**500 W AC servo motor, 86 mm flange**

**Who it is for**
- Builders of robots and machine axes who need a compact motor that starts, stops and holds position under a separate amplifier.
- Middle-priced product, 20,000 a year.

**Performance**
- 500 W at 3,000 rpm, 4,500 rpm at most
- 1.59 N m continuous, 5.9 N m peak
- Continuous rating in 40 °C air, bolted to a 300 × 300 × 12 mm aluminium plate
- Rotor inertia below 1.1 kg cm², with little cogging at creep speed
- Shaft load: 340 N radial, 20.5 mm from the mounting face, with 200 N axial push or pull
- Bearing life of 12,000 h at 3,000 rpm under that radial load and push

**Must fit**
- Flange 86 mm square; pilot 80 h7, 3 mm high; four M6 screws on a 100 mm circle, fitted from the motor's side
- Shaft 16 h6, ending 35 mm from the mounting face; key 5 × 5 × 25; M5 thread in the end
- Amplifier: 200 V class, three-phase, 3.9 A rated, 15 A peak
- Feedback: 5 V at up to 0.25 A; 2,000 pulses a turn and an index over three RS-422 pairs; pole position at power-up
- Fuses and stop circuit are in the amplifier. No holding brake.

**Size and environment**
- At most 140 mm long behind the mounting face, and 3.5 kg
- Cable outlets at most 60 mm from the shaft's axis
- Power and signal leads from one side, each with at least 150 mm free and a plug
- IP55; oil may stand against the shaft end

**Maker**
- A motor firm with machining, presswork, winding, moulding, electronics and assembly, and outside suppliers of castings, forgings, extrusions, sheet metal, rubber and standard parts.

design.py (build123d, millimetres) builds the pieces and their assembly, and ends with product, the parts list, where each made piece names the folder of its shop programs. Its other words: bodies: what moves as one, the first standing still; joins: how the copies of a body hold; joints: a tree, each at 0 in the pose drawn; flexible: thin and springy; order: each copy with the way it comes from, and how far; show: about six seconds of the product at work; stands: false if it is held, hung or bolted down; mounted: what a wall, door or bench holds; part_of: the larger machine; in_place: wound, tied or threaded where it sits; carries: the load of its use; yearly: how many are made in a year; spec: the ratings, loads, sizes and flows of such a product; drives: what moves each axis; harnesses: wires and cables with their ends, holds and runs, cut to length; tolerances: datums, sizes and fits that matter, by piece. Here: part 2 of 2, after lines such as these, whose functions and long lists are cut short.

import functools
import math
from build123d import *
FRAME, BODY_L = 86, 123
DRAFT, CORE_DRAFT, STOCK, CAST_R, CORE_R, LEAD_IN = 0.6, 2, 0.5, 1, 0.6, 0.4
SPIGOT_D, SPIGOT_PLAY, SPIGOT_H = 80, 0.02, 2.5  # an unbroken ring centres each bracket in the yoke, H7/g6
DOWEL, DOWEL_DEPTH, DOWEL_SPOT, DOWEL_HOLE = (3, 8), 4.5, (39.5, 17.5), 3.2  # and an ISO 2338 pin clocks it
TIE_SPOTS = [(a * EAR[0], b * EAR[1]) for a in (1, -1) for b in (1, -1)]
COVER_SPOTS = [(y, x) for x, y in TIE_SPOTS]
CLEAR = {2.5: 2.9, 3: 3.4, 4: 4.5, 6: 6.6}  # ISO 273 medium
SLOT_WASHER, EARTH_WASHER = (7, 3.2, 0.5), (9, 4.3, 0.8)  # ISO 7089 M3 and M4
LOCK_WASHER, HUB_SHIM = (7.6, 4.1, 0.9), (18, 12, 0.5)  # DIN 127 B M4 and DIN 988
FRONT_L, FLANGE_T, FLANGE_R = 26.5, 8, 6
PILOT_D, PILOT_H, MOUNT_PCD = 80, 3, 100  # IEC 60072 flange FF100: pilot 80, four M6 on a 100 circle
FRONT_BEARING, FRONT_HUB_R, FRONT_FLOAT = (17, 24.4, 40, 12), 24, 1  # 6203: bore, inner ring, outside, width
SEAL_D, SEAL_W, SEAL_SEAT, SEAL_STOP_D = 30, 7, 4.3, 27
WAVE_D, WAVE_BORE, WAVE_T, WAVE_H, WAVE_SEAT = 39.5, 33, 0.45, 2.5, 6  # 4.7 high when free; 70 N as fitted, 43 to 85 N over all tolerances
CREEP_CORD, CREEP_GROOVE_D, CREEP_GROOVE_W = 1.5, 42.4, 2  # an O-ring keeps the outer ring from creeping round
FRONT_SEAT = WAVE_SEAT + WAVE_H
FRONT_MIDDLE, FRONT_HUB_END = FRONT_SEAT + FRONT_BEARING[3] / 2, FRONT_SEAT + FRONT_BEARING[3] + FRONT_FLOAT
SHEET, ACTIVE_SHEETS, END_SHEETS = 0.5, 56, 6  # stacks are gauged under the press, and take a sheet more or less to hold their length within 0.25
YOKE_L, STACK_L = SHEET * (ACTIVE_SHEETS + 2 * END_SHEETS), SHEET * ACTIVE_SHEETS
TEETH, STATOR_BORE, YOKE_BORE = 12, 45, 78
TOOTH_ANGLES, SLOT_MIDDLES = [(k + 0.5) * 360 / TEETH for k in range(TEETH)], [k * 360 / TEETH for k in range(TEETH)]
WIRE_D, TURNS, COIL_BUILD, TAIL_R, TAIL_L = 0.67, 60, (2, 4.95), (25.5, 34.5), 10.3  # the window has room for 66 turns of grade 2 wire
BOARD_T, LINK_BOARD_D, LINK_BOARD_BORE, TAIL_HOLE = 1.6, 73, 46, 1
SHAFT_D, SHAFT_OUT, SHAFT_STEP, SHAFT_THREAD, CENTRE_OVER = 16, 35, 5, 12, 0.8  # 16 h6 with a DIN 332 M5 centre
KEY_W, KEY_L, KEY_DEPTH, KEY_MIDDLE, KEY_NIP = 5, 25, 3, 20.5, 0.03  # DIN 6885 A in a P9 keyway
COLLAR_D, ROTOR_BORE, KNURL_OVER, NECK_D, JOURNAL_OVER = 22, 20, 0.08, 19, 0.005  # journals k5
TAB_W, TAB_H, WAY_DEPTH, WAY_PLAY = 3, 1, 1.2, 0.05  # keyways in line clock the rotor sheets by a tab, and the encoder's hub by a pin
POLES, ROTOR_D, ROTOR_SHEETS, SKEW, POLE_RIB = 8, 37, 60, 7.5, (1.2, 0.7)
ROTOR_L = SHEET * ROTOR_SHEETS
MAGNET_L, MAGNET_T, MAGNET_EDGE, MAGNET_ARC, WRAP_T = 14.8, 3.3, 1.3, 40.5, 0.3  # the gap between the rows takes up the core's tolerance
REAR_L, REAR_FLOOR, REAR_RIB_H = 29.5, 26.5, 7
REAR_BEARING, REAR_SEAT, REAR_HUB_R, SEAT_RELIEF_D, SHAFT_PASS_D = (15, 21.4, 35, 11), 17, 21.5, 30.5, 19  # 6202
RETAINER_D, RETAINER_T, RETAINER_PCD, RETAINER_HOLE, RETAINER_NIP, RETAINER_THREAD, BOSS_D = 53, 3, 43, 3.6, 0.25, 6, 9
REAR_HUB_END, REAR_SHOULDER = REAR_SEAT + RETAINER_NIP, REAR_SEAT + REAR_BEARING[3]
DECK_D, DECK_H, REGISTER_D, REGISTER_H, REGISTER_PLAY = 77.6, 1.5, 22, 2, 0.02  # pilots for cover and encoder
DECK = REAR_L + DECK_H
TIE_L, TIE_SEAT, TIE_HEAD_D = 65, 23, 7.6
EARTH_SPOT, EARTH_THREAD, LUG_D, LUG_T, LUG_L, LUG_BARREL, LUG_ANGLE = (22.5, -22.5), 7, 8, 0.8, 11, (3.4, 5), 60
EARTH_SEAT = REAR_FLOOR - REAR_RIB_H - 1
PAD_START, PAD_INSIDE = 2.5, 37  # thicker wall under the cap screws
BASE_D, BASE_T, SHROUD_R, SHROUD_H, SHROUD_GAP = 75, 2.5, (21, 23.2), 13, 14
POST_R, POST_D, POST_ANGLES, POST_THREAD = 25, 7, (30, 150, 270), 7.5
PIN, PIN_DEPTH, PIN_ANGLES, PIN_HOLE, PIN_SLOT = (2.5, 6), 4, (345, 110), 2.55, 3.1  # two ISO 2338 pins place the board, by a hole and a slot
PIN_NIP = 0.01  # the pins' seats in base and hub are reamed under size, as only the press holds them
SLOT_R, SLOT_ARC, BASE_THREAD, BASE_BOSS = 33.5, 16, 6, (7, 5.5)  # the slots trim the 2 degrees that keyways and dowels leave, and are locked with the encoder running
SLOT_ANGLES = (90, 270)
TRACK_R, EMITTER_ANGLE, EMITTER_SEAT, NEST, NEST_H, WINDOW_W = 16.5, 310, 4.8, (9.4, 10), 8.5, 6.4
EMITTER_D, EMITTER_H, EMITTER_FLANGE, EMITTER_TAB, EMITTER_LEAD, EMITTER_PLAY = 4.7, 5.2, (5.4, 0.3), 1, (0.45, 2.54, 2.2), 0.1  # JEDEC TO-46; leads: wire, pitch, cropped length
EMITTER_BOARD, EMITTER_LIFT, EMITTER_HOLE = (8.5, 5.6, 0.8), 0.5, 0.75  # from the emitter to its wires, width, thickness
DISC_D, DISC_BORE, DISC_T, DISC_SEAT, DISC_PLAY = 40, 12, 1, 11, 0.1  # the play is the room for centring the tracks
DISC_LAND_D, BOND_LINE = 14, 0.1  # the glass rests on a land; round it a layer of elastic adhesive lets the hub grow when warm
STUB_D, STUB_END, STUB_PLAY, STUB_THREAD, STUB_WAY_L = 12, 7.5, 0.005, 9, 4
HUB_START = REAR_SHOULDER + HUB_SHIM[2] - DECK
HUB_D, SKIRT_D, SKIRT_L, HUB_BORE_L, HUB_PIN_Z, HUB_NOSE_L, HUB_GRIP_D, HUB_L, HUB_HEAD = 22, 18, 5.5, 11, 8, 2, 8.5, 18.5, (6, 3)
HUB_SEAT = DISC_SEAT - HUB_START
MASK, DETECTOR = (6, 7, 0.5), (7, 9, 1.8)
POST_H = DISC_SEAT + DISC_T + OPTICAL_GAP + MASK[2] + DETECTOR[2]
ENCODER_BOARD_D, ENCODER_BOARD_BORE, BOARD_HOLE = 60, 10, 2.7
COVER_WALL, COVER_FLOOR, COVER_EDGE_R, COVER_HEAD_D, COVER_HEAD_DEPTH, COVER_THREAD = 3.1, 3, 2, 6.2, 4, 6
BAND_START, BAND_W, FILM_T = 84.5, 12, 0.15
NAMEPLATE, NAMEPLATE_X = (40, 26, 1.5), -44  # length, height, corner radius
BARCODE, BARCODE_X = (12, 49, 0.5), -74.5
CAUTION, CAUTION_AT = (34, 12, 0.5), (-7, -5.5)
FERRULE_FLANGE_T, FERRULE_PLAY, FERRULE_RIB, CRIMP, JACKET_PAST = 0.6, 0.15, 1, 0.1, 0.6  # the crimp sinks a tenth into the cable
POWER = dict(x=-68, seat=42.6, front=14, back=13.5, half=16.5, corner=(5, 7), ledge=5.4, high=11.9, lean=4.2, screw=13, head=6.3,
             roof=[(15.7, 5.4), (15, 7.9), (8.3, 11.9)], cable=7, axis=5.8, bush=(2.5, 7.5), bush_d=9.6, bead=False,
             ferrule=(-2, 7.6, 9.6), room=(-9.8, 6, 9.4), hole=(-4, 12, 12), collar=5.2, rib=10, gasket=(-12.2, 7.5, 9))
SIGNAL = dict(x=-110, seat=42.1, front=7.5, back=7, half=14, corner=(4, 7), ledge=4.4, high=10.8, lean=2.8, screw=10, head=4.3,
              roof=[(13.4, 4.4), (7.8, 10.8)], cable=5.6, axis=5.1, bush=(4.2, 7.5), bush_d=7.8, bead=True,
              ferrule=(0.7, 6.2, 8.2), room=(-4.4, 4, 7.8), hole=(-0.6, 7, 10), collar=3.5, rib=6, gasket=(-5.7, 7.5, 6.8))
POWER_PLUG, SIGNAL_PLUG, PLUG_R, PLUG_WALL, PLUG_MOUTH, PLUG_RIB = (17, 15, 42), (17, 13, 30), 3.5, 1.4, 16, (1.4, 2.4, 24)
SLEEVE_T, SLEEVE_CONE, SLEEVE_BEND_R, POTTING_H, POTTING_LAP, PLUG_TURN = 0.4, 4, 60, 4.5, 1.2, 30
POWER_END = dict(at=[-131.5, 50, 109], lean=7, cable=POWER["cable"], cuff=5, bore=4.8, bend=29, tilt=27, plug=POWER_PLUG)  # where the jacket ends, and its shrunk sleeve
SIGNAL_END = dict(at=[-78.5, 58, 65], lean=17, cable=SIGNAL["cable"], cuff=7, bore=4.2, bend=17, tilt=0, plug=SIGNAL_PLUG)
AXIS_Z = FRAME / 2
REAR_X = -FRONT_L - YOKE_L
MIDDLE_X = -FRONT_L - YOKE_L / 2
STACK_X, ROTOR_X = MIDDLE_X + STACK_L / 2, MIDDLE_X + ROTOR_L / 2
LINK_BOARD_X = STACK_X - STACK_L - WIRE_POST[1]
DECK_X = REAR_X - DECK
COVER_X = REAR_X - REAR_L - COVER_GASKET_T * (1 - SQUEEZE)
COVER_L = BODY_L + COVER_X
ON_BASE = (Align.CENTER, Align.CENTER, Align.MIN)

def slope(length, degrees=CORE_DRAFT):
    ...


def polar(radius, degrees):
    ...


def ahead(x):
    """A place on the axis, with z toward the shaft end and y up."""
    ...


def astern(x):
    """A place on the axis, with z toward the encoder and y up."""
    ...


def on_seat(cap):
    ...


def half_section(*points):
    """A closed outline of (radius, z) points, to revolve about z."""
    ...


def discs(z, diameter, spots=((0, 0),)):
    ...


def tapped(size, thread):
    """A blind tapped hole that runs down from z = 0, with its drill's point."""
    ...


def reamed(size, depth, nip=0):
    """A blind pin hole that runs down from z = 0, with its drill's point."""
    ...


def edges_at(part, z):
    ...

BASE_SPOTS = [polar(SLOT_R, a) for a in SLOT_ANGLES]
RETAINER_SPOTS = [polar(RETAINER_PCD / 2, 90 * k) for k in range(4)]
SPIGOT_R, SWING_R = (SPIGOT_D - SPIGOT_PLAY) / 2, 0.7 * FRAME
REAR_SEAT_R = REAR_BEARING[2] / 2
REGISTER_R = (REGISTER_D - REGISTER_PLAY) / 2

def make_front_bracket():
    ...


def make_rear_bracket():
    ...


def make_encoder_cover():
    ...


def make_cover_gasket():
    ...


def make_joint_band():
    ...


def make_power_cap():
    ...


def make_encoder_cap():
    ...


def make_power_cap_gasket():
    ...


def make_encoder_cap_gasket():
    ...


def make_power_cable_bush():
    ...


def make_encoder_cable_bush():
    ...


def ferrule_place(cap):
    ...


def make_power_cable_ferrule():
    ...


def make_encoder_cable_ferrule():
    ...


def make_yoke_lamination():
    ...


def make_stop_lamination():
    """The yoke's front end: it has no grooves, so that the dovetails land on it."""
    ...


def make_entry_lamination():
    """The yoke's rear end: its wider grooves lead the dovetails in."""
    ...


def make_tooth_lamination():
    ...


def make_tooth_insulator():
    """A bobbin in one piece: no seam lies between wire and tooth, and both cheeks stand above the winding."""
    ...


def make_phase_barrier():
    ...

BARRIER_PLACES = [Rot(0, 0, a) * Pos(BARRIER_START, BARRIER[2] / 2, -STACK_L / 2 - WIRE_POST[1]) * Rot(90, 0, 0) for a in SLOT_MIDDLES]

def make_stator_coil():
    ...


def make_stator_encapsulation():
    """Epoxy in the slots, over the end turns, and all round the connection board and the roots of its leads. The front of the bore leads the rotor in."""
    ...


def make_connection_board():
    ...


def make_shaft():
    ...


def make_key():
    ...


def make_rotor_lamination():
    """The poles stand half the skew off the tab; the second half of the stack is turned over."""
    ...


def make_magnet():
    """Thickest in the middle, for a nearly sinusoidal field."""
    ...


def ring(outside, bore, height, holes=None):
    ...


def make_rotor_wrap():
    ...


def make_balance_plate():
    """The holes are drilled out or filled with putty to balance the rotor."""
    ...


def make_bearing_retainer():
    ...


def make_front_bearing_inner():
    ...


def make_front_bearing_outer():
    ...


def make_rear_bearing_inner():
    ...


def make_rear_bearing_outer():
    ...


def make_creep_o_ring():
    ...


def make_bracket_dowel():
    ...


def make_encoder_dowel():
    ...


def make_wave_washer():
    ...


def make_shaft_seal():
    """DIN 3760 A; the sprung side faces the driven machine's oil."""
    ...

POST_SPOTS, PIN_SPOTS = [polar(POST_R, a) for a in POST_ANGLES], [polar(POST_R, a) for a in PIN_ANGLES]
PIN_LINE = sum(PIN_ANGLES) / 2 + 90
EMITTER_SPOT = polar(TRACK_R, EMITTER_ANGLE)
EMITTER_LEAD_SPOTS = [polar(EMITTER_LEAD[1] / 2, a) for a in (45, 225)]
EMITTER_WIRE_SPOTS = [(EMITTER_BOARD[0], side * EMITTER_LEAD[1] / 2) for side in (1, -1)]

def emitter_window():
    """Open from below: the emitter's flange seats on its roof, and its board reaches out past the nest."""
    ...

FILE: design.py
def encoder_base_casting():
    """As it leaves the die: a floor with two setting slots, a shroud round the disc, five posts and the emitter's nest."""
    lean = slope(SHROUD_H - BASE_T)
    with BuildPart(mode=Mode.PRIVATE) as casting:
        revolve(half_section((SHROUD_R[0], BASE_T), (SHROUD_R[1], BASE_T), (SHROUD_R[1] - lean, SHROUD_H), (SHROUD_R[0] + lean, SHROUD_H)), Axis.Z)
        with BuildSketch(Plane.XY.offset(BASE_T)):
            with PolarLocations(SHROUD_R[0], 1, EMITTER_ANGLE):
                Rectangle(SHROUD_GAP, SHROUD_GAP)
        extrude(amount=SHROUD_H, taper=-CORE_DRAFT, mode=Mode.SUBTRACT)
        extrude(discs(-STOCK, BASE_D), BASE_T + STOCK, taper=CORE_DRAFT)
        extrude(discs(BASE_T, POST_D, POST_SPOTS + PIN_SPOTS), POST_H + STOCK - BASE_T, taper=CORE_DRAFT)
        with BuildSketch(Plane.XY.offset(BASE_T)):
            with PolarLocations(TRACK_R, 1, EMITTER_ANGLE):
                RectangleRounded(*NEST, 2 * CAST_R)
        extrude(amount=NEST_H - BASE_T, taper=CORE_DRAFT)
        fillet(edges_at(casting, BASE_T).sort_by(SortBy.LENGTH)[:-1], CORE_R)
        add(emitter_window(), mode=Mode.SUBTRACT)
        with BuildSketch(Plane.XY.offset(-STOCK)):
            Circle(REGISTER_D / 2 - STOCK)
            for middle in SLOT_ANGLES:
                with BuildLine(mode=Mode.PRIVATE):
                    arc = CenterArc((0, 0), SLOT_R, middle - SLOT_ARC / 2, SLOT_ARC)
                SlotArc(arc, CLEAR[3])
        extrude(amount=BASE_T + STOCK, taper=-CORE_DRAFT, mode=Mode.SUBTRACT)
    return casting.part


BASE_BORE_CONTOUR = [(REGISTER_D / 2 + LEAD_IN, 0), (REGISTER_D / 2, LEAD_IN), (REGISTER_D / 2, BASE_T + 1)]


def make_encoder_base():
    with BuildPart() as base:
        add(encoder_base_casting())
        revolve(half_section(*BASE_BORE_CONTOUR, (REGISTER_D / 2, POST_H), (BASE_D, POST_H), (BASE_D, 0)), Axis.Z, mode=Mode.INTERSECT)
        with Locations(*[(x, y, POST_H) for x, y in POST_SPOTS]):
            add(tapped(2.5, POST_THREAD), mode=Mode.SUBTRACT)
        with Locations(*[(x, y, POST_H) for x, y in PIN_SPOTS]):
            add(reamed(PIN[0], PIN_DEPTH, PIN_NIP), mode=Mode.SUBTRACT)
        extrude(discs(0, EMITTER_D + EMITTER_PLAY, [EMITTER_SPOT]), NEST_H, mode=Mode.SUBTRACT)
    return base.part


HUB_NOSE_R = (DISC_BORE - DISC_PLAY) / 2
HUB_BACK_CONTOUR = [(SKIRT_D / 2 - LEAD_IN, 0), (SKIRT_D / 2, LEAD_IN), (SKIRT_D / 2, SKIRT_L), (HUB_D / 2, SKIRT_L)]
HUB_NOSE_CONTOUR = [(HUB_GRIP_D / 2 - LEAD_IN, HUB_L), (HUB_GRIP_D / 2, HUB_L - LEAD_IN), (HUB_GRIP_D / 2, HUB_SEAT + HUB_NOSE_L), (HUB_NOSE_R - LEAD_IN, HUB_SEAT + HUB_NOSE_L),
                    (HUB_NOSE_R, HUB_SEAT + HUB_NOSE_L - LEAD_IN), (HUB_NOSE_R, HUB_SEAT), (DISC_LAND_D / 2, HUB_SEAT),
                    (DISC_LAND_D / 2 + LEAD_IN, HUB_SEAT - BOND_LINE), (HUB_D / 2, HUB_SEAT - BOND_LINE)]
HUB_BORE_CONTOUR = [(STUB_D / 2 + LEAD_IN, 0), (STUB_D / 2, LEAD_IN), (STUB_D / 2, HUB_BORE_L), (CLEAR[3] / 2, HUB_BORE_L)]


def make_encoder_hub():
    """Its skirt clamps the rear bearing's inner ring; it is handled by the neck above the disc, which ends within the board, clear of the wires."""
    with BuildPart() as hub:
        revolve(half_section(*HUB_BACK_CONTOUR, *HUB_NOSE_CONTOUR[::-1], (CLEAR[3] / 2, HUB_L), *HUB_BORE_CONTOUR[::-1]), Axis.Z)
        extrude(discs(HUB_L, HUB_HEAD[0]), -HUB_HEAD[1], mode=Mode.SUBTRACT)
        with Locations(Plane.YZ.offset(HUB_D / 2) * Pos(0, HUB_PIN_Z)):
            Hole((PIN[0] - PIN_NIP) / 2, HUB_D / 2)
    return hub.part


def make_code_disc():
    return ring(DISC_D, DISC_BORE, DISC_T)


def make_emitter():
    """The top of the flange is at z = 0."""
    (flange, thick), (wire, _, long) = EMITTER_FLANGE, EMITTER_LEAD
    with BuildPart() as emitter:
        Cylinder(EMITTER_D / 2, EMITTER_H, align=ON_BASE)
        fillet(edges_at(emitter, EMITTER_H), EMITTER_D / 3)  # lens
        with BuildSketch():
            Circle(flange / 2)
            Rectangle(flange / 2 + EMITTER_TAB, EMITTER_TAB, align=(Align.MIN, Align.CENTER))
        extrude(amount=-thick)
        extrude(discs(-thick, wire, EMITTER_LEAD_SPOTS), -long)
    return emitter.part


def make_emitter_board():
    reach, wide, thick = EMITTER_BOARD
    with BuildPart() as board:
        with BuildSketch():
            SlotCenterPoint((reach / 2, 0), (reach, 0), wide)
            add(discs(0, EMITTER_HOLE, EMITTER_LEAD_SPOTS + EMITTER_WIRE_SPOTS), mode=Mode.SUBTRACT)
        extrude(amount=thick)
    return board.part


def make_mask():
    with BuildPart() as mask:
        Box(*MASK, align=ON_BASE)
    return mask.part


def make_detector():
    with BuildPart() as detector:
        Box(*DETECTOR, align=ON_BASE)
    return detector.part


def make_encoder_board():
    with BuildSketch() as holes:
        add(discs(0, BOARD_HOLE, POST_SPOTS))
        add(discs(0, PIN_HOLE, PIN_SPOTS[:1]))
        with Locations(PIN_SPOTS[1]):
            SlotOverall(PIN_SLOT, PIN_HOLE, rotation=PIN_LINE)
    return ring(ENCODER_BOARD_D, ENCODER_BOARD_BORE, BOARD_T, holes.sketch)


def label(length, height, radius):
    with BuildPart() as film:
        with BuildSketch():
            RectangleRounded(length, height, radius)
        extrude(amount=FILM_T)
    return film.part


def make_nameplate():
    return label(*NAMEPLATE)


def make_barcode_label():
    return label(*BARCODE)


def make_caution_label():
    return label(*CAUTION)


def plug(wide, deep, long, pins, pitch):
    """A keyed free-hanging housing with its pins; the wires enter at z = 0, the mouth faces -z."""
    with BuildPart() as housing:
        with BuildSketch():
            RectangleRounded(wide, deep, PLUG_R)
        extrude(amount=-long)
        with BuildSketch(Plane.XY.offset(-long)):
            with Locations((-wide / 2, 0)):
                RectangleRounded(2 * PLUG_RIB[0], PLUG_RIB[1], 0.5)
        extrude(amount=PLUG_RIB[2])
        for z, depth in ((-long, PLUG_MOUTH), (-PLUG_WALL, PLUG_WALL)):
            with BuildSketch(Plane.XY.offset(z)):
                RectangleRounded(wide - 2 * PLUG_WALL, deep - 2 * PLUG_WALL, PLUG_R - PLUG_WALL)
            extrude(amount=depth, mode=Mode.SUBTRACT)
        with BuildSketch(Plane.XY.offset(PLUG_MOUTH - long)):
            with GridLocations(pitch, pitch, pins, pins):
                Circle(pitch / 6)
        extrude(amount=-PLUG_MOUTH / 2)
    return housing.part


def make_power_plug():
    return plug(*POWER_PLUG, 2, 6)


def make_encoder_plug():
    return plug(*SIGNAL_PLUG, 3, 3)


def jacket_end(end):
    return Pos(*end["at"]) * Rot(0, end["lean"], 0)


def sleeve_end(end):
    return jacket_end(end) * Pos(SLEEVE_BEND_R, 0, -SLEEVE_CONE) * Rot(0, -end["bend"], 0) * Pos(-SLEEVE_BEND_R, 0, 0)


def end_sleeve(end):
    """Shrunk onto the jacket above z = 0 and onto the bare cores below."""
    inside = [(end["cable"] / 2, end["cuff"]), (end["cable"] / 2, 0), (end["bore"] / 2, -SLEEVE_CONE)]
    with BuildPart() as sleeve:
        revolve(half_section(*inside, *[(r + SLEEVE_T, z) for r, z in inside[::-1]]), Axis.Z)
        with BuildSketch(Plane.XY.offset(-SLEEVE_CONE)):
            Circle(end["bore"] / 2 + SLEEVE_T)
            Circle(end["bore"] / 2, mode=Mode.SUBTRACT)
        revolve(axis=Axis((SLEEVE_BEND_R, 0, -SLEEVE_CONE), (0, -1, 0)), revolution_arc=end["bend"])
    return sleeve.part


def make_power_cable_sleeve():
    return end_sleeve(POWER_END)


def make_encoder_cable_sleeve():
    return end_sleeve(SIGNAL_END)


def plug_back(end):
    return sleeve_end(end) * Rot(0, end["tilt"], 0) * Pos(0, 0, -POTTING_H)


def plug_potting(end):
    """Seals the cores between the sleeve and the back of the plug."""
    with BuildPart() as potting:
        with BuildSketch(Plane.XY.offset(-PLUG_WALL)):
            Circle(end["plug"][1] / 2 - PLUG_WALL)
        with BuildSketch(Pos(0, 0, POTTING_H) * Rot(0, -end["tilt"], 0)):
            Circle(end["bore"] / 2 + 2 * SLEEVE_T)
        loft()
        with BuildSketch(Pos(0, 0, POTTING_H) * Rot(0, -end["tilt"], 0)):
            Circle(end["bore"] / 2 + 2 * SLEEVE_T)
            Circle(end["bore"] / 2 + SLEEVE_T + 0.02, mode=Mode.SUBTRACT)
        extrude(amount=POTTING_LAP)
    return potting.part


def make_power_plug_potting():
    return plug_potting(POWER_END)


def make_encoder_plug_potting():
    return plug_potting(SIGNAL_END)


def cap_screw(size, length):
    """ISO 4762."""
    head, key = {2.5: (4.5, 2), 3: (5.5, 2.5), 4: (7, 3)}[size]
    with BuildPart() as screw:
        Cylinder(head / 2, size, align=ON_BASE)
        extrude(discs(0, size), -length)
        chamfer(edges_at(screw, size) + edges_at(screw, -length), size / 10)
        with BuildSketch(Plane.XY.offset(size)):
            RegularPolygon(key / 2, 6, major_radius=False)
        extrude(amount=-0.55 * size, mode=Mode.SUBTRACT)
    return screw.part


def pan_screw(size, length):
    """ISO 7045, cross recess."""
    head, high = {2.5: (5, 2.1), 4: (8, 3.1)}[size]
    with BuildPart() as screw:
        Cylinder(head / 2, high, align=ON_BASE)
        fillet(edges_at(screw, high), high / 2)
        extrude(discs(0, size), -length)
        chamfer(edges_at(screw, -length), size / 10)
        with BuildSketch(Plane.XY.offset(high)):
            Rectangle(size, size / 4)
            Rectangle(size / 4, size)
        extrude(amount=-0.6 * high, mode=Mode.SUBTRACT)
    return screw.part


def make_tie_screw():
    return cap_screw(4, TIE_L)


def make_hub_screw():
    return cap_screw(3, 12)


def make_retainer_screw():
    return cap_screw(3, 8)


def make_cover_screw():
    return cap_screw(3, 35)


def make_base_screw():
    return cap_screw(3, 8)


def make_power_cap_screw():
    return cap_screw(2.5, 10)


def make_encoder_cap_screw():
    return cap_screw(2.5, 8)


def make_board_screw():
    return pan_screw(2.5, 8)


def make_earth_screw():
    return pan_screw(4, 8)


def make_slot_washer():
    return ring(*SLOT_WASHER)


def make_hub_shim():
    """Between the bearing's inner ring and the hub; chosen from 0.1 to 1 thick, to set the optical gap."""
    return ring(*HUB_SHIM)


def make_earth_lock_washer():
    with BuildPart() as washer:
        add(ring(*LOCK_WASHER))
        Box(LOCK_WASHER[0], 0.4, LOCK_WASHER[2], align=Align.MIN, mode=Mode.SUBTRACT)
    return washer.part


def make_earth_lug():
    across, long = LUG_BARREL
    with BuildPart() as lug:
        with BuildSketch():
            Circle(LUG_D / 2)
            Rectangle(LUG_L, across, align=(Align.MIN, Align.CENTER))
            Circle(EARTH_WASHER[1] / 2, mode=Mode.SUBTRACT)
        extrude(amount=-LUG_T)
        with BuildSketch(Plane.YZ.offset(LUG_L - long)):
            with Locations((0, -(across + LUG_T) / 2)):
                Circle(across / 2)
        extrude(amount=long)
    return lug.part


def make_earth_washer():
    return ring(*EARTH_WASHER)


# How the two cables lie
POWER_WAY = [[-46, 0.5, 91.5], [-38, 2, 93], [-30, 5.5, 95], [-24, 10.5, 98.5], [-21, 17, 102.5], [-20, 24.5, 107], [-22, 31.5, 112], [-26.5, 37, 116.5], [-38.5, 42.5, 125],
             [-52, 44, 132.5], [-71, 43, 142], [-84, 43, 148], [-97.5, 45.5, 152], [-111.5, 47.5, 149], [-122, 49, 139.5], [-128.5, 50, 125.5]]
SIGNAL_WAY = [[-95, -1.5, 90], [-88.5, -6, 92.5], [-82, -11.5, 96.5], [-74.5, -15.5, 101], [-65.5, -17, 108], [-56, -14.5, 116.5], [-47, -7.5, 125.5],
              [-41, 6, 132], [-42.5, 22, 133], [-49, 35, 127.5], [-56.5, 45, 118], [-64, 52, 103], [-71, 56.5, 87.5]]
LUG_PLACE = astern(REAR_X) * Pos(*EARTH_SPOT, EARTH_SEAT) * Rot(0, 0, LUG_ANGLE)

if __name__ == "__main__":
    yoke, teeth, insulator, coil = make_yoke_lamination(), make_tooth_lamination(), make_tooth_insulator(), make_stator_coil()
    stop_sheet, entry_sheet, barrier, bracket_dowel = make_stop_lamination(), make_entry_lamination(), make_phase_barrier(), make_bracket_dowel()
    rotor_sheet, magnet, plate, washer = make_rotor_lamination(), make_magnet(), make_balance_plate(), make_slot_washer()
    tie_screw, retainer_screw, cover_screw, base_screw = make_tie_screw(), make_retainer_screw(), make_cover_screw(), make_base_screw()
    board_screw, power_screw, signal_screw, encoder_dowel = make_board_screw(), make_power_cap_screw(), make_encoder_cap_screw(), make_encoder_dowel()
    front, middle, rear, deck, cover = ahead(0), ahead(MIDDLE_X), astern(REAR_X), astern(DECK_X), astern(COVER_X)
    halves = [middle, middle * Rot(180, 0, 0)]
    optics = deck * Rot(0, 0, EMITTER_ANGLE) * Pos(TRACK_R, 0, 0)
    hub = deck * Pos(0, 0, HUB_START) * Rot(0, 0, 180)
    front_bearing = front * Pos(0, 0, -FRONT_SEAT - FRONT_BEARING[3])
    on_lug = LUG_PLACE * Pos(0, 0, -LUG_T) * Rot(180, 0, 0)
    assembly = Compound(children=[
        front * make_front_bracket(),  # Front bracket-1
        *[astern(x) * Pos(*DOWEL_SPOT) * bracket_dowel for x in (DOWEL_DEPTH - FRONT_L, REAR_X + DOWEL[1] - DOWEL_DEPTH)],  # Bracket dowel
        *[astern(-FRONT_L - k * SHEET) * stop_sheet for k in range(END_SHEETS)],  # Stop lamination
        *[astern(STACK_X - k * SHEET) * yoke for k in range(ACTIVE_SHEETS)],  # Yoke lamination
        *[astern(STACK_X - STACK_L - k * SHEET) * entry_sheet for k in range(END_SHEETS)],  # Entry lamination
        *[astern(STACK_X - k * SHEET) * teeth for k in range(ACTIVE_SHEETS)],  # Tooth lamination
        *[middle * Rot(0, 0, a) * insulator for a in TOOTH_ANGLES],  # Tooth insulator
        *[middle * Rot(0, 0, a) * coil for a in TOOTH_ANGLES],  # Stator coil
        *[middle * place * barrier for place in BARRIER_PLACES],  # Phase barrier
        astern(LINK_BOARD_X) * make_connection_board(),  # Connection board-1
        middle * make_stator_encapsulation(),  # Stator encapsulation-1
        front * make_shaft(),  # Shaft-1
        front * Pos(SHAFT_D / 2 - KEY_DEPTH, 0, KEY_MIDDLE) * Rot(0, 90, 0) * make_key(),  # Key-1
        *[half * Pos(0, 0, k * SHEET) * rotor_sheet for half in halves for k in range(ROTOR_SHEETS // 2)],  # Rotor lamination
        *[half * Rot(0, 0, k * 360 / POLES + SKEW / 2) * Pos(0, 0, ROTOR_L / 2 - MAGNET_L) * magnet for half in halves for k in range(POLES)],  # Magnet
        middle * Pos(0, 0, -ROTOR_L / 2) * make_rotor_wrap(),  # Rotor wrap-1
        *[half * Pos(0, 0, ROTOR_L / 2) * plate for half in halves],  # Balance plate
        front_bearing * make_front_bearing_inner(),  # Front bearing inner-1
        front_bearing * make_front_bearing_outer(),  # Front bearing outer-1
        front * Pos(0, 0, -FRONT_SEAT) * make_wave_washer(),  # Wave washer-1
        front * Pos(0, 0, -FRONT_MIDDLE) * make_creep_o_ring(),  # Creep O-ring-1
        front * Pos(0, 0, -SEAL_SEAT) * make_shaft_seal(),  # Shaft seal-1
        rear * make_rear_bracket(),  # Rear bracket-1
        rear * Pos(0, 0, REAR_SEAT) * make_rear_bearing_inner(),  # Rear bearing inner-1
        rear * Pos(0, 0, REAR_SEAT) * make_rear_bearing_outer(),  # Rear bearing outer-1
        rear * Pos(0, 0, REAR_SEAT - RETAINER_T) * make_bearing_retainer(),  # Bearing retainer-1
        *[rear * Pos(x, y, REAR_SEAT - RETAINER_T) * Rot(180, 0, 0) * retainer_screw for x, y in RETAINER_SPOTS],  # Retainer screw
        *[rear * Pos(x, y, TIE_SEAT) * tie_screw for x, y in TIE_SPOTS],  # Tie screw
        LUG_PLACE * make_earth_lug(),  # Earth lug-1
        on_lug * make_earth_washer(),  # Earth washer-1
        on_lug * Pos(0, 0, EARTH_WASHER[2]) * make_earth_lock_washer(),  # Earth lock washer-1
        on_lug * Pos(0, 0, EARTH_WASHER[2] + LOCK_WASHER[2]) * make_earth_screw(),  # Earth screw-1
        deck * make_encoder_base(),  # Encoder base-1
        *[deck * Pos(x, y, BASE_T) * washer for x, y in BASE_SPOTS],  # Slot washer
        *[deck * Pos(x, y, BASE_T + SLOT_WASHER[2]) * base_screw for x, y in BASE_SPOTS],  # Base screw
        optics * Pos(0, 0, EMITTER_SEAT) * make_emitter(),  # Emitter-1
        optics * Pos(0, 0, EMITTER_SEAT - EMITTER_FLANGE[1] - EMITTER_LIFT - EMITTER_BOARD[2]) * make_emitter_board(),  # Emitter board-1
        hub * Pos(0, 0, -HUB_SHIM[2]) * make_hub_shim(),  # Hub shim-1
        hub * make_encoder_hub(),  # Encoder hub-1
        hub * Pos(STUB_D / 2 - TAB_H, 0, HUB_PIN_Z) * Rot(0, 90, 0) * encoder_dowel,  # Encoder dowel-1
        *[deck * Pos(x, y, POST_H - PIN_DEPTH) * encoder_dowel for x, y in PIN_SPOTS],  # Encoder dowel
        hub * Pos(0, 0, HUB_SEAT) * make_code_disc(),  # Code disc-1
        hub * Pos(0, 0, HUB_L - HUB_HEAD[1]) * make_hub_screw(),  # Hub screw-1
        optics * Pos(0, 0, POST_H - DETECTOR[2] - MASK[2]) * make_mask(),  # Mask-1
        optics * Pos(0, 0, POST_H - DETECTOR[2]) * make_detector(),  # Detector-1
        deck * Pos(0, 0, POST_H) * make_encoder_board(),  # Encoder board-1
        *[deck * Pos(x, y, POST_H + BOARD_T) * board_screw for x, y in POST_SPOTS],  # Board screw
        rear * Pos(0, 0, REAR_L) * make_cover_gasket(),  # Cover gasket-1
        cover * make_encoder_cover(),  # Encoder cover-1
        *[cover * Pos(x, y, COVER_L - COVER_HEAD_DEPTH) * cover_screw for x, y in COVER_SPOTS],  # Cover screw
        on_seat(POWER) * make_power_cap_gasket(),  # Power cap gasket-1
        on_seat(POWER) * make_power_cable_bush(),  # Power cable bush-1
        ferrule_place(POWER) * make_power_cable_ferrule(),  # Power cable ferrule-1
        on_seat(POWER) * make_power_cap(),  # Power cap-1
        on_seat(SIGNAL) * make_encoder_cap_gasket(),  # Encoder cap gasket-1
        on_seat(SIGNAL) * make_encoder_cable_bush(),  # Encoder cable bush-1
        ferrule_place(SIGNAL) * make_encoder_cable_ferrule(),  # Encoder cable ferrule-1
        on_seat(SIGNAL) * make_encoder_cap(),  # Encoder cap-1
        *[on_seat(POWER) * Pos(0, side * POWER["screw"], POWER["head"]) * power_screw for side in (1, -1)],  # Power cap screw
        *[on_seat(SIGNAL) * Pos(0, side * SIGNAL["screw"], SIGNAL["head"]) * signal_screw for side in (1, -1)],  # Encoder cap screw
        jacket_end(POWER_END) * make_power_cable_sleeve(),  # Power cable sleeve-1
        plug_back(POWER_END) * make_power_plug_potting(),  # Power plug potting-1
        plug_back(POWER_END) * Rot(0, 0, PLUG_TURN) * make_power_plug(),  # Power plug-1
        jacket_end(SIGNAL_END) * make_encoder_cable_sleeve(),  # Encoder cable sleeve-1
        plug_back(SIGNAL_END) * make_encoder_plug_potting(),  # Encoder plug potting-1
        plug_back(SIGNAL_END) * make_encoder_plug(),  # Encoder plug-1
        astern(-BAND_START) * make_joint_band(),  # Joint band-1
        Pos(NAMEPLATE_X, -FRAME / 2, AXIS_Z) * Rot(90, 0, 0) * make_nameplate(),  # Nameplate-1
        Pos(BARCODE_X, slope(REAR_X - BARCODE_X, DRAFT) - FRAME / 2, AXIS_Z) * Rot(0, 0, -DRAFT) * Rot(90, 0, 0) * make_barcode_label(),  # Barcode label-1
        cover * Pos(*CAUTION_AT, COVER_L) * make_caution_label(),  # Caution label-1
    ])


def copies(name, count):
    return [f"{name}-{k + 1}" for k in range(count)]


def made(name, material, finish, **more):
    return {name: {"folder": name.lower().replace(" ", "_"), "material": material, "finish": finish, **more}}


def put(names, way, travel):
    return {"put": [names] if isinstance(names, str) else names, "from": way, "travel": travel}


def chain(names, how):
    return [[a, b, how] for a, b in zip(names, names[1:])]


def fit(diameter, z, size, **more):
    return {"at": [*polar(diameter / 2, 135), z], "size": size, **more}


def station(radius, z, limit=0.05):
    return {"at": [-radius, 0, z], "place": limit}


def stacked(names):
    return [{"put": names[:1]}, *[put(name, AFT, 5) for name in names[1:]]]

FORE, AFT, UP, DOWN, NEAR = [1, 0, 0], [-1, 0, 0], [0, 0, 1], [0, 0, -1], [0, -1, 0]
YOKE_STACK = copies("Stop lamination", END_SHEETS) + copies("Yoke lamination", ACTIVE_SHEETS) + copies("Entry lamination", END_SHEETS)
TOOTH_STACK = copies("Tooth lamination", ACTIVE_SHEETS)
ROTOR_STACK = copies("Rotor lamination", ROTOR_SHEETS // 2)[::-1] + copies("Rotor lamination", ROTOR_SHEETS)[ROTOR_SHEETS // 2:]
COILS, INSULATORS, BARRIERS, MAGNETS = copies("Stator coil", TEETH), copies("Tooth insulator", TEETH), copies("Phase barrier", TEETH), copies("Magnet", 2 * POLES)
BLACK, IRON, CASTING, RUBBER = "#15161c paint", "electrical steel M400-50A", "aluminium A380", "rubber FKM"

SIGNAL_CORES = {"VIN": "red", "GND": "black", "A_P": "blue", "A_N": "brown", "B_P": "green", "B_N": "violet", "Z_P": "white", "Z_N": "yellow", "SHIELD": "grey"}
POWER_CORES = {"U": "red", "V": "white", "W": "black", "PE": "green-yellow"}
RATED_AMPS = 3.9


def in_cap(cap, x):
    return [cap["x"] + x, 0, AXIS_Z + cap["seat"] + cap["axis"]]


def cable_root(cap):
    return {"by": "strip", "at": in_cap(cap, cap["ferrule"][0] - JACKET_PAST), "along": FORE}


def anchorage(cap, name):
    return {"ferrule": {"by": f"{name} cable ferrule-1", "at": in_cap(cap, (cap["ferrule"][0] + cap["bush"][0]) / 2), "along": FORE, "after": f"{name} cap-1"},
            "bush": {"by": f"{name} cable bush-1", "at": in_cap(cap, sum(cap["bush"]) / 2), "along": FORE, "after": f"{name} cap-1"}}


def facing(place, word, way=1):
    return {"at": list(place.position), word: list(Plane(place).z_dir * way)}


def bunched(end, rows, pitch):
    """Where the cores leave the sleeve for the potting."""
    return {str(k): list((sleeve_end(end) * spot).position) for k, spot in enumerate(GridLocations(pitch, pitch, rows, rows), 1)}


def on_deck(radius, degrees, height):
    return list((astern(DECK_X) * Pos(*polar(radius, degrees), height)).position)


# Supply: the amplifier feeds U, V and W with 200 V, 3.9 A rated and 15 A peak, through the power cable; its earth core ends on the rear bracket.
# The amplifier also gives 5 V, 0.25 A through the encoder cable, and reads three RS-422 pairs; the encoder board feeds the emitter with 20 mA.
# Stator, front bracket and power cap are earthed through the masked, bare faces that their screws clamp.
# There is no brake, fan or thermostat. Fuses and the stop circuit are the amplifier's.
# Each cable's cores run unbroken through its jacket, and are listed as wires only where it is stripped
# The case runs near 90 C: all cores are PTFE, both jackets a 125 C grade, and the JST GH headers are rated to 105 C.
HARNESSES = [
    {"name": "Power cable", "after": "Connection board-1",
     "ends": {"coils": {"board": "Connection board-1", "ref": "J1"},
              "earth": {"on": "Rear bracket-1", "drawn": "Earth lug-1", "by": "ring M4", **facing(LUG_PLACE * Pos(LUG_L, 0, -(LUG_BARREL[0] + LUG_T) / 2) * Rot(0, 90, 0), "out")},
              "root": cable_root(POWER),
              "tail": {"by": "strip", **facing(jacket_end(POWER_END), "along", -1)},
              "plug": {"on": "Power plug-1", "drawn": "Power plug potting-1", "by": "Mini-Fit 2x2", **facing(sleeve_end(POWER_END), "out"), "pins": bunched(POWER_END, 2, 1.7), "fitted_in_place": True}},
     "holds": {**anchorage(POWER, "Power"),
               "cuff": {"by": "Power cable sleeve-1", **facing(jacket_end(POWER_END) * Pos(0, 0, 3), "along"), "after": "Power cable sleeve-1"},
               "fork": {"at": [POWER["x"] - 6, 0, AXIS_Z + PAD_INSIDE + 2], "along": UP}},
     "runs": [["coils", 20, "fork"], ["earth", 68, *[on_deck(31, a, EARTH_SEAT - DECK - 2) for a in (0, 30, 60)], "fork"], ["fork", 12, "root"], ["root", 2.9, "ferrule", 4.8, "bush"],
              ["bush", 203, *POWER_WAY, "cuff", 3, "tail"], ["tail", 34.4, "plug"]],
     "wires": [*[[net, "earth.1" if net == "PE" else f"coils.{k}", f"root.{k}", f"0.75 mm2 PTFE {colour}", 0 if net == "PE" else RATED_AMPS] for k, (net, colour) in enumerate(POWER_CORES.items(), 1)],
               *[[net, f"tail.{k}", f"plug.{k}", f"0.75 mm2 PTFE {colour}", 0 if net == "PE" else RATED_AMPS] for k, (net, colour) in enumerate(POWER_CORES.items(), 1)]],
     "cables": [{"kind": "4x0.75 oil-resistant cable, 125 C", "d": POWER["cable"], "from": "root", "to": "tail", "amps": RATED_AMPS}]},
    {"name": "Encoder cable", "after": "Cover gasket-1",
     "ends": {"board": {"board": "Encoder board-1", "ref": "J1"},
              "root": cable_root(SIGNAL),
              "tail": {"by": "strip", **facing(jacket_end(SIGNAL_END), "along", -1)},
              "plug": {"on": "Encoder plug-1", "drawn": "Encoder plug potting-1", "by": "Micro-Fit 2x5", **facing(sleeve_end(SIGNAL_END), "out"), "pins": bunched(SIGNAL_END, 3, 1), "fitted_in_place": True}},
     "holds": {**anchorage(SIGNAL, "Encoder"),
               "cuff": {"by": "Encoder cable sleeve-1", **facing(jacket_end(SIGNAL_END) * Pos(0, 0, 3), "along"), "after": "Encoder cable sleeve-1"}},
     "runs": [["board", 90, [-111, 36, 46], [-115, 30, 57], [-116, 14, 60], [-114, 3, 68], [-111.5, 0, 80], "root"], ["root", 2.4, "ferrule", 3.4, "bush"],
              ["bush", 189, *SIGNAL_WAY, "cuff", 3, "tail"], ["tail", 21.8, "plug"]],
     "wires": [[net, f"{a}.{k}", f"{b}.{k}", f"AWG28 PTFE {colour}", 0.25 if k < 3 else 0.02] for a, b in (("board", "root"), ("tail", "plug")) for k, (net, colour) in enumerate(SIGNAL_CORES.items(), 1)],
     "cables": [{"kind": "9x0.08 screened twisted-pair cable, 125 C", "d": SIGNAL["cable"], "from": "root", "to": "tail", "amps": 0.25}]},
    {"name": "Emitter lead", "after": "Emitter board-1",
     "ends": {"board": {"board": "Encoder board-1", "ref": "J2", "after": "Board screw-1"}, "emitter": {"board": "Emitter board-1", "ref": "J1"}},
     "holds": {"dab": {"by": "glue", "on": "Encoder base-1", **facing(astern(DECK_X) * Rot(0, 0, EMITTER_ANGLE + 20) * Pos(SLOT_R, 0, BASE_T + 0.9) * Rot(-90, 0, 0), "along"), "after": "@lamp"}},
     "runs": [["emitter", 18, "dab", 30, "board"]],
     "wires": [["LED", "board.1", "emitter.1", "AWG28 PTFE red", 0.02], ["GND", "board.2", "emitter.2", "AWG28 PTFE black", 0.02]]},
]

product = {
    "name": "AC servo motor 500 W, 86 mm flange",
    "yearly": 20000,
    "pieces": {
        **made("Front bracket", CASTING, BLACK),
        **made("Rear bracket", CASTING, BLACK),
        **made("Encoder cover", CASTING, BLACK),
        **made("Power cap", CASTING, BLACK),
        **made("Encoder cap", CASTING, BLACK),
        **made("Encoder base", CASTING, "aluminium"),
        **made("Yoke lamination", IRON, BLACK),
        **made("Stop lamination", IRON, BLACK),
        **made("Entry lamination", IRON, BLACK),
        **made("Tooth lamination", IRON, "steel"),
        **made("Rotor lamination", IRON, "steel"),
        **made("Tooth insulator", "PPS-GF40", "#c8b088 plastic"),  # bears the heat of the class F winding, and is V0 by nature
        **made("Phase barrier", "PET", "white plastic"),  # class F polyester laminate
        **made("Emitter board", "FR4", "green plastic"),
        **made("Connection board", "FR4", "green plastic"),
        **made("Encoder board", "FR4", "green plastic"),
        **made("Shaft", "steel C45", "bright steel"),
        **made("Balance plate", "brass C260", "brass"),
        **made("Bearing retainer", "steel C45", "zinc steel"),
        **made("Encoder hub", "aluminium 6061-T6", "aluminium"),
        **made("Cover gasket", "rubber NBR", "black rubber"),
        **made("Power cap gasket", RUBBER, "black rubber"),
        **made("Encoder cap gasket", RUBBER, "black rubber"),
        **made("Power cable bush", RUBBER, "black rubber"),
        **made("Encoder cable bush", RUBBER, "black rubber"),
        **made("Nameplate", "PET", "#b4b6bc plastic"),
        **made("Barcode label", "PET", "white plastic"),
        **made("Caution label", "PET", "#e6c832 plastic"),
        "Stator coil": {"bought": f"enamelled copper winding wire {WIRE_D} mm, class F, {TURNS} turns", "material": "copper", "finish": "copper", "grams": 16.7},  # wound here, drawn as one block
        "Stator encapsulation": {"bought": "epoxy potting resin, silica-filled, class F", "material": "epoxy resin", "finish": "clear", "grams": 65},
        "Magnet": {"bought": "sintered NdFeB arc magnet N45SH, 14 x 14.8 x 3.3", "material": "neodymium", "finish": "nickel", "grams": 4.15},
        "Rotor wrap": {"bought": "glass banding tape, epoxy prepreg, 30 x 0.3", "material": "glass fibre tape", "finish": "clear", "grams": 2.3},
        "Front bearing inner": {"bought": "BEARING 6203"},  # both bearings are the sealed, greased kind, with clearance C3 for their k5 journals
        "Front bearing outer": {"bought": "BEARING 6203"},
        "Rear bearing inner": {"bought": "BEARING 6202"},
        "Rear bearing outer": {"bought": "BEARING 6202"},
        "Key": {"bought": "parallel key DIN6885 A 5 x 5 x 25, steel C45", "material": "steel C45", "finish": "bright steel", "grams": 4.7},
        "Creep O-ring": {"bought": "ORING 40x1.5", "material": RUBBER},
        "Bracket dowel": {"bought": "ISO2338 3x8"},
        "Encoder dowel": {"bought": "ISO2338 2.5x6"},
        "Wave washer": {"bought": "wave spring washer for bearing 6203, 39.5 x 33 x 0.45, 70 N", "material": "spring steel", "finish": "bright steel", "grams": 1.3, "flexible": True},
        "Shaft seal": {"bought": "rotary shaft seal 17 x 30 x 7, type A, FKM", "material": "rubber FKM", "finish": "black rubber", "grams": 7.4},
        # All screws but the earth screw take medium thread lock. M4 is tightened to 1.6 N m, M3 in cover and hub to 0.8, other M3 to 0.5, M2.5 to 0.4.
        "Tie screw": {"bought": "ISO4762 M4x65", "finish": "blackened steel"},
        "Retainer screw": {"bought": "ISO4762 M3x8", "finish": "blackened steel"},
        "Cover screw": {"bought": "ISO4762 M3x35", "finish": "blackened steel"},
        "Base screw": {"bought": "ISO4762 M3x8"},
        "Hub screw": {"bought": "ISO4762 M3x12"},
        "Board screw": {"bought": "ISO7045 M2.5x8"},
        "Power cap screw": {"bought": "ISO4762 M2.5x10", "finish": "blackened steel"},
        "Encoder cap screw": {"bought": "ISO4762 M2.5x8", "finish": "blackened steel"},
        "Earth screw": {"bought": "ISO7045 M4x8"},
        "Earth lug": {"bought": "crimp ring terminal DIN 46234 4-1, for M4", "material": "copper", "finish": "nickel", "grams": 0.6},
        "Earth washer": {"bought": "ISO7089 M4"},
        "Earth lock washer": {"bought": "spring lock washer M4, DIN 127 B, 4.1 x 7.6 x 0.9", "material": "spring steel", "finish": "zinc steel", "grams": 0.2},
        "Power cable ferrule": {"bought": "flanged crimp ferrule for 7 mm cable, 4.5 long, nickel-plated brass", "material": "brass", "finish": "nickel", "grams": 0.8},
        "Encoder cable ferrule": {"bought": "flanged crimp ferrule for 5.6 mm cable, 3.5 long, nickel-plated brass", "material": "brass", "finish": "nickel", "grams": 0.5},
        "Hub shim": {"bought": "shim ring 12 x 18 x 0.5, steel, DIN 988", "material": "steel", "finish": "bright steel", "grams": 0.6},
        "Slot washer": {"bought": "ISO7089 M3"},
        "Code disc": {"bought": "encoder disc, chrome on glass, 2000 lines with index and three commutation tracks", "material": "glass", "finish": "chrome", "grams": 2.9},
        "Mask": {"bought": "encoder reticle, chrome on glass", "material": "glass", "finish": "clear", "grams": 0.1},
        "Detector": {"bought": "six-channel photodiode array with amplifiers, for encoders, 5 V", "finish": "black plastic", "grams": 0.3},
        "Emitter": {"bought": "collimated infrared LED 870 nm, TO-46 with isolated case, 1.6 V 20 mA 0.03 W, 125 C", "finish": "brass", "grams": 0.4},
        "Power plug": {"bought": "4-pole free-hanging power plug, 300 V 15 A", "material": "PA6", "finish": "#1c1d26 plastic", "grams": 14},
        "Encoder plug": {"bought": "9-pole free-hanging signal plug, 50 V 1 A", "material": "PA6", "finish": "#1c1d26 plastic", "grams": 6},
        "Power cable sleeve": {"bought": "adhesive-lined heat-shrink tube 9/3 x 38", "material": "polyolefin", "finish": "#15161c plastic", "grams": 0.4},
        "Encoder cable sleeve": {"bought": "adhesive-lined heat-shrink tube 9/3 x 29", "material": "polyolefin", "finish": "#15161c plastic", "grams": 0.3},
        "Power plug potting": {"bought": "polyamide hot-melt potting resin, 0.5 g", "material": "polyamide resin", "finish": "#c08a3a plastic", "grams": 0.5},
        "Encoder plug potting": {"bought": "polyamide hot-melt potting resin, 0.3 g", "material": "polyamide resin", "finish": "#c08a3a plastic", "grams": 0.3},
        "Joint band": {"bought": "self-adhesive PVC sealing tape 12 x 0.15, 105 C grade", "material": "PVC", "finish": "#262a3a plastic", "grams": 0.8, "flexible": True},
    },
    "bodies": {
        "stator": ["Front bracket-1"],
        "rotor": ["Shaft-1", "Key-1", *ROTOR_STACK, *MAGNETS, "Rotor wrap-1", *copies("Balance plate", 2), "Front bearing inner-1", "Rear bearing inner-1",
                  "Hub shim-1", "Encoder hub-1", "Encoder dowel-1", "Code disc-1", "Hub screw-1"],
    },
    "joins": [
        *chain(YOKE_STACK, "weld"),  # four TIG seams without filler
        *chain(TOOTH_STACK, "glue"),  # bonding varnish
        *chain(ROTOR_STACK, "glue"),
        *[[name, "Connection board-1", "solder"] for name in COILS],
        *[[name, "Stator encapsulation-1", "glue"] for name in (*COILS, *INSULATORS, *BARRIERS, TOOTH_STACK[0], TOOTH_STACK[-1], YOKE_STACK[len(YOKE_STACK) // 2])],  # it bonds every sheet
        *[[name, "Shaft-1", "press"] for name in (*ROTOR_STACK, *copies("Balance plate", 2), "Front bearing inner-1", "Rear bearing inner-1", "Key-1")],
        *[[name, "Rotor wrap-1", "glue"] for name in MAGNETS],
        *[[name, f"Balance plate-{1 + k // POLES}", "glue"] for k, name in enumerate(MAGNETS)],  # the bond that carries the torque is to the 30 sheets under each magnet
        ["Shaft seal-1", "Front bracket-1", "press"],  # its rubber case is 0.2 over the bore, and is drawn as fitted
        ["Front bracket-1", YOKE_STACK[0], "glue"],  # anaerobic flange sealant, all round both faces and spigots
        ["Rear bracket-1", YOKE_STACK[-1], "glue"],
        *[[pin, seat, "press"] for pin, seat in zip(copies("Bracket dowel", 2), ("Front bracket-1", "Rear bracket-1"))],
        *[[pin, seat, "press"] for pin, seat in zip(copies("Encoder dowel", 3), ("Encoder hub-1", "Encoder base-1", "Encoder base-1"))],
        ["Code disc-1", "Encoder hub-1", "glue"],  # elastic UV-curing urethane acrylate, modulus 3 to 15 MPa, for 120 C
        ["Emitter-1", "Emitter board-1", "solder"],
        ["Emitter-1", "Encoder base-1", "glue"],
        ["Detector-1", "Encoder board-1", "solder"],
        ["Mask-1", "Detector-1", "glue"],
        *chain(["Power cable sleeve-1", "Power plug potting-1", "Power plug-1"], "glue"),
        *chain(["Encoder cable sleeve-1", "Encoder plug potting-1", "Encoder plug-1"], "glue"),
        ["Joint band-1", "Encoder cover-1", "glue"],
        ["Joint band-1", "Rear bracket-1", "glue"],
        ["Nameplate-1", YOKE_STACK[len(YOKE_STACK) // 2], "glue"],  # it sticks across the whole stack
        ["Barcode label-1", "Rear bracket-1", "glue"],
        ["Caution label-1", "Encoder cover-1", "glue"],
    ],
    "joints": [{"name": "shaft", "type": "hinge", "on": "stator", "moves": "rotor", "at": [MIDDLE_X, 0, AXIS_Z], "axis": FORE}],
    "drives": [{"joint": "shaft", "by": ["Stator encapsulation-1", "Rotor wrap-1"], "rated": 1.59, "peak": 5.9, "speed": 4500 * 6, "brake": False}],
    "harnesses": HARNESSES,
    "order": [
        {"group": "yoke", "steps": stacked(YOKE_STACK)},  # welded on an expanding mandrel; both ends are then ground in line
        *[{"group": f"bobbin {k + 1}", "steps": [{"put": [INSULATORS[k]]}, {"put": [COILS[k]], "in_place": "wound"}]} for k in range(TEETH)],
        {"group": "wound teeth", "steps": [*stacked(TOOTH_STACK), *[put(f"@bobbin {k + 1}", [0, *polar(1, a)], 25) for k, a in enumerate(TOOTH_ANGLES)]]},
        # The phase leads are soldered before the resin is poured, under vacuum, round a core that centres the teeth to the yoke's ends
        {"group": "stator", "steps": [
            {"put": ["@yoke"]}, put("@wound teeth", AFT, 50), put(BARRIERS, AFT, 45), put("Connection board-1", AFT, 15),
            {"put": ["Stator encapsulation-1"], "in_place": "poured"}]},
        {"group": "rotor core", "steps": stacked(ROTOR_STACK)},
        # The rotor is magnetised with a north pole over the keyways
        {"group": "rotor", "steps": [
            {"put": ["Shaft-1"]}, put("Balance plate-1", AFT, 85), put("@rotor core", AFT, 85),
            *[put(name, [0, *polar(1, (k * 360 / POLES + SKEW / 2) * (1 if k < POLES else -1))], 15) for k, name in enumerate(MAGNETS)],
            put("Balance plate-2", AFT, 55), {"put": ["Rotor wrap-1"], "in_place": "wound"}, put(["Front bearing inner-1", "Front bearing outer-1"], FORE, 65)]},
        # The bracket lies mouth up beside the stator, within reach of the earth core
        {"group": "rear end", "steps": [
            {"put": ["Rear bracket-1"]}, put("Bracket dowel-2", FORE, 10), put(["Rear bearing inner-1", "Rear bearing outer-1"], FORE, 35),
            put("Bearing retainer-1", FORE, 25), put(copies("Retainer screw", 4), FORE, 30), put("Power cap gasket-1", UP, 10),
            put("Earth lug-1", FORE, 30), put("Earth washer-1", FORE, 30), put("Earth lock washer-1", FORE, 30), put("Earth screw-1", FORE, 30)]},
        {"group": "housed stator", "steps": [{"put": ["@stator"]}, put("@rear end", AFT, 20)]},  # the cable is drawn out through its hole; the cores are seen through the bore
        # The shaft's output end stands on the press's anvil, and a centre holds its other end. The stator comes down on guides,
        # and a sleeve pushes the rear bearing home by its inner ring, so that no balls carry the force
        {"group": "rotor in stator", "steps": [{"put": ["@rotor"]}, put("@housed stator", AFT, 90)]},
        {"group": "lamp", "steps": [{"put": ["Emitter-1"]}, put("Emitter board-1", FORE, 5)]},
        {"group": "encoder base", "steps": [{"put": ["Encoder base-1"]}, put(copies("Encoder dowel", 3)[1:], AFT, 10), put("@lamp", FORE, 15)]},
        # The disc is bonded on a spindle under a camera: its tracks run within 0.005 of the hub's bore, with the index over the pin
        {"group": "disc", "steps": [{"put": ["Encoder hub-1"]}, put("Encoder dowel-1", [0, 1, 0], 10), put("Code disc-1", AFT, 10)]},
        # The mask is bonded under a camera too, within 0.01 of its place from the board's pin holes
        {"group": "read head", "steps": [{"put": ["Encoder board-1"]}, put("Detector-1", FORE, 10), put("Mask-1", FORE, 10)]},
        # The motor is built standing on its flange, so that the wave washer lies flat in its seat
        {"put": ["Front bracket-1"]}, put("Bracket dowel-1", AFT, 10), put("Wave washer-1", AFT, 30), put("Creep O-ring-1", AFT, 20),
        # A jig on the rear bracket's pilot holds the shaft in line against the magnets' pull, until the front bearing has slid into its bore
        put("@rotor in stator", AFT, 75), put(copies("Tie screw", 4), AFT, 90), put("Shaft seal-1", FORE, 45),
        put("Power cable ferrule-1", UP, 15), put("Power cable bush-1", UP, 15), put("Power cap-1", UP, 20), put(copies("Power cap screw", 2), UP, 25),
        put("Hub shim-1", AFT, 15), put("@encoder base", AFT, 20), put(copies("Slot washer", 2), AFT, 20), put(copies("Base screw", 2), AFT, 25),
        put("@disc", AFT, 25), put("Hub screw-1", AFT, 20), put("@read head", AFT, 15), put(copies("Board screw", 3), AFT, 20),
        put("Cover gasket-1", AFT, 30), put("Encoder cover-1", AFT, 35), put(copies("Cover screw", 4), AFT, 45),
        put("Encoder cap gasket-1", UP, 15), put("Encoder cable ferrule-1", UP, 15), put("Encoder cable bush-1", UP, 15),
        put("Encoder cap-1", UP, 20), put(copies("Encoder cap screw", 2), UP, 25),
        put(["Power cable sleeve-1", "Encoder cable sleeve-1"], DOWN, 30), put(["Power plug-1", "Encoder plug-1"], DOWN, 10),
        {"put": ["Power plug potting-1", "Encoder plug potting-1"], "in_place": "poured"},
        {"put": ["Joint band-1"], "in_place": "wound"},
        put("Key-1", [0, 1, 0], 45), put(["Nameplate-1", "Barcode label-1"], NEAR, 10), put("Caution label-1", AFT, 20),
    ],
    "show": [{"move": {"shaft": 90}, "seconds": 0.7}, {"move": {"shaft": 180}, "seconds": 0.7},
             {"move": {"shaft": 1260}, "seconds": 2.6, "steady": True}, {"move": {"shaft": 0}, "seconds": 2.2}],
    "carries": [{"on": ["Shaft-1"], "newtons": 340}],
    "spec": {"grams": 3000, "volts": 200, "watts": 500, "ip": 55, "rpm": 3000,
             "mates": [["Front bracket-1", f"PCD {MOUNT_PCD}"], ["Shaft-1", "M5"]],
             "loads": [{"on": "Shaft-1", "newtons": 340, "way": [0, 0, -1], "at": [KEY_MIDDLE, 0, AXIS_Z]},
                       {"on": "Shaft-1", "newtons": 200, "way": AFT, "at": [SHAFT_OUT, 0, AXIS_Z]}, {"joint": "shaft", "newton_metres": 5.9}]},
    "tolerances": {
        "Front bracket": {"general": "ISO 2768-mK", "datums": [[FRAME / 2 - 1, 0, -FRONT_L], [*polar(SPIGOT_R, 45), -FRONT_L - SPIGOT_H / 2]],
                          "features": [fit(2 * SPIGOT_R, -FRONT_L - SPIGOT_H / 2, "js6"),
                                       *[fit(FRONT_BEARING[2], side * 2 * CREEP_GROOVE_W - FRONT_MIDDLE, "H6", position=0.03, ra=0.8) for side in (1, -1)],
                                       fit(PILOT_D, PILOT_H / 2, "h7", position=0.04), fit(SEAL_D, -1, "H8"), fit(CREEP_GROOVE_D, -FRONT_MIDDLE, "H9"),
                                       station(WAVE_BORE / 2, -WAVE_SEAT)]},
        "Rear bracket": {"general": "ISO 2768-mK", "datums": [[FRAME / 2 - 1, 0, 0], [*polar(SPIGOT_R, 45), -SPIGOT_H / 2]],
                         "features": [fit(2 * SPIGOT_R, -SPIGOT_H / 2, "js6"), fit(REAR_BEARING[2], REAR_SEAT + REAR_BEARING[3] / 2, "JS6", position=0.03, ra=0.8),
                                      fit(2 * REGISTER_R, DECK + REGISTER_H / 2, "js7", position=0.04),
                                      station(REAR_SEAT_R - 1, REAR_SHOULDER), station(POST_R, DECK)]},
        **{name: {"features": [{"at": [SPIGOT_D / 2, 0, SHEET / 2], "size": "H7"}]} for name in ("Stop lamination", "Entry lamination")},
        "Shaft": {"general": "ISO 2768-mK",
                  "datums": [[-REAR_BEARING[0] / 2, 0, REAR_X - REAR_SEAT - REAR_BEARING[3] / 2], [-FRONT_BEARING[0] / 2, 0, -FRONT_MIDDLE], [1 - NECK_D / 2, 0, REAR_X - REAR_SEAT]],
                  "features": [fit(SHAFT_D, KEY_MIDDLE, "h6", position=0.02, ra=0.8), fit(FRONT_BEARING[0] + JOURNAL_OVER, -FRONT_MIDDLE, [-0.002, 0.004], ra=0.4),
                               fit(REAR_BEARING[0] + JOURNAL_OVER, REAR_X - REAR_SEAT - REAR_BEARING[3] / 2, [-0.002, 0.004], ra=0.4),
                               fit(STUB_D - STUB_PLAY, DECK_X, "js5", position=0.01, ra=0.4),
                               station(NECK_D / 2, -FRONT_SEAT - FRONT_BEARING[3]), station(NECK_D / 2 - 1, REAR_X - REAR_SEAT)]},
        "Encoder hub": {"general": "ISO 2768-fH", "datums": [[SKIRT_D / 2 - 1, 0, 0], [-STUB_D / 2, 0, HUB_BORE_L / 2]],
                        "features": [fit(STUB_D, HUB_BORE_L / 2, "H6"), fit(2 * HUB_NOSE_R, HUB_SEAT + DISC_T, "h8"), station((DISC_BORE + DISC_LAND_D) / 4, HUB_SEAT, 0.03),
                                     {"at": [(STUB_D + HUB_D) / 4, 0, HUB_PIN_Z], "size": "H6"}]},
        "Encoder base": {"general": "ISO 2768-mK", "datums": [[-POST_R, 0, 0], [-REGISTER_D / 2, 0, BASE_T / 2]],
                         "features": [fit(REGISTER_D, BASE_T / 2, "H7"), {"at": [*polar(POST_R + 2, POST_ANGLES[0]), POST_H], "place": 0.05},
                                      *[{"at": [x, y, POST_H - PIN_DEPTH / 2], "size": "H6", "position": 0.05} for x, y in PIN_SPOTS]]}},
    "stands": False, "mounted": ["Front bracket-1"], "part_of": "robot or machine axis",
}
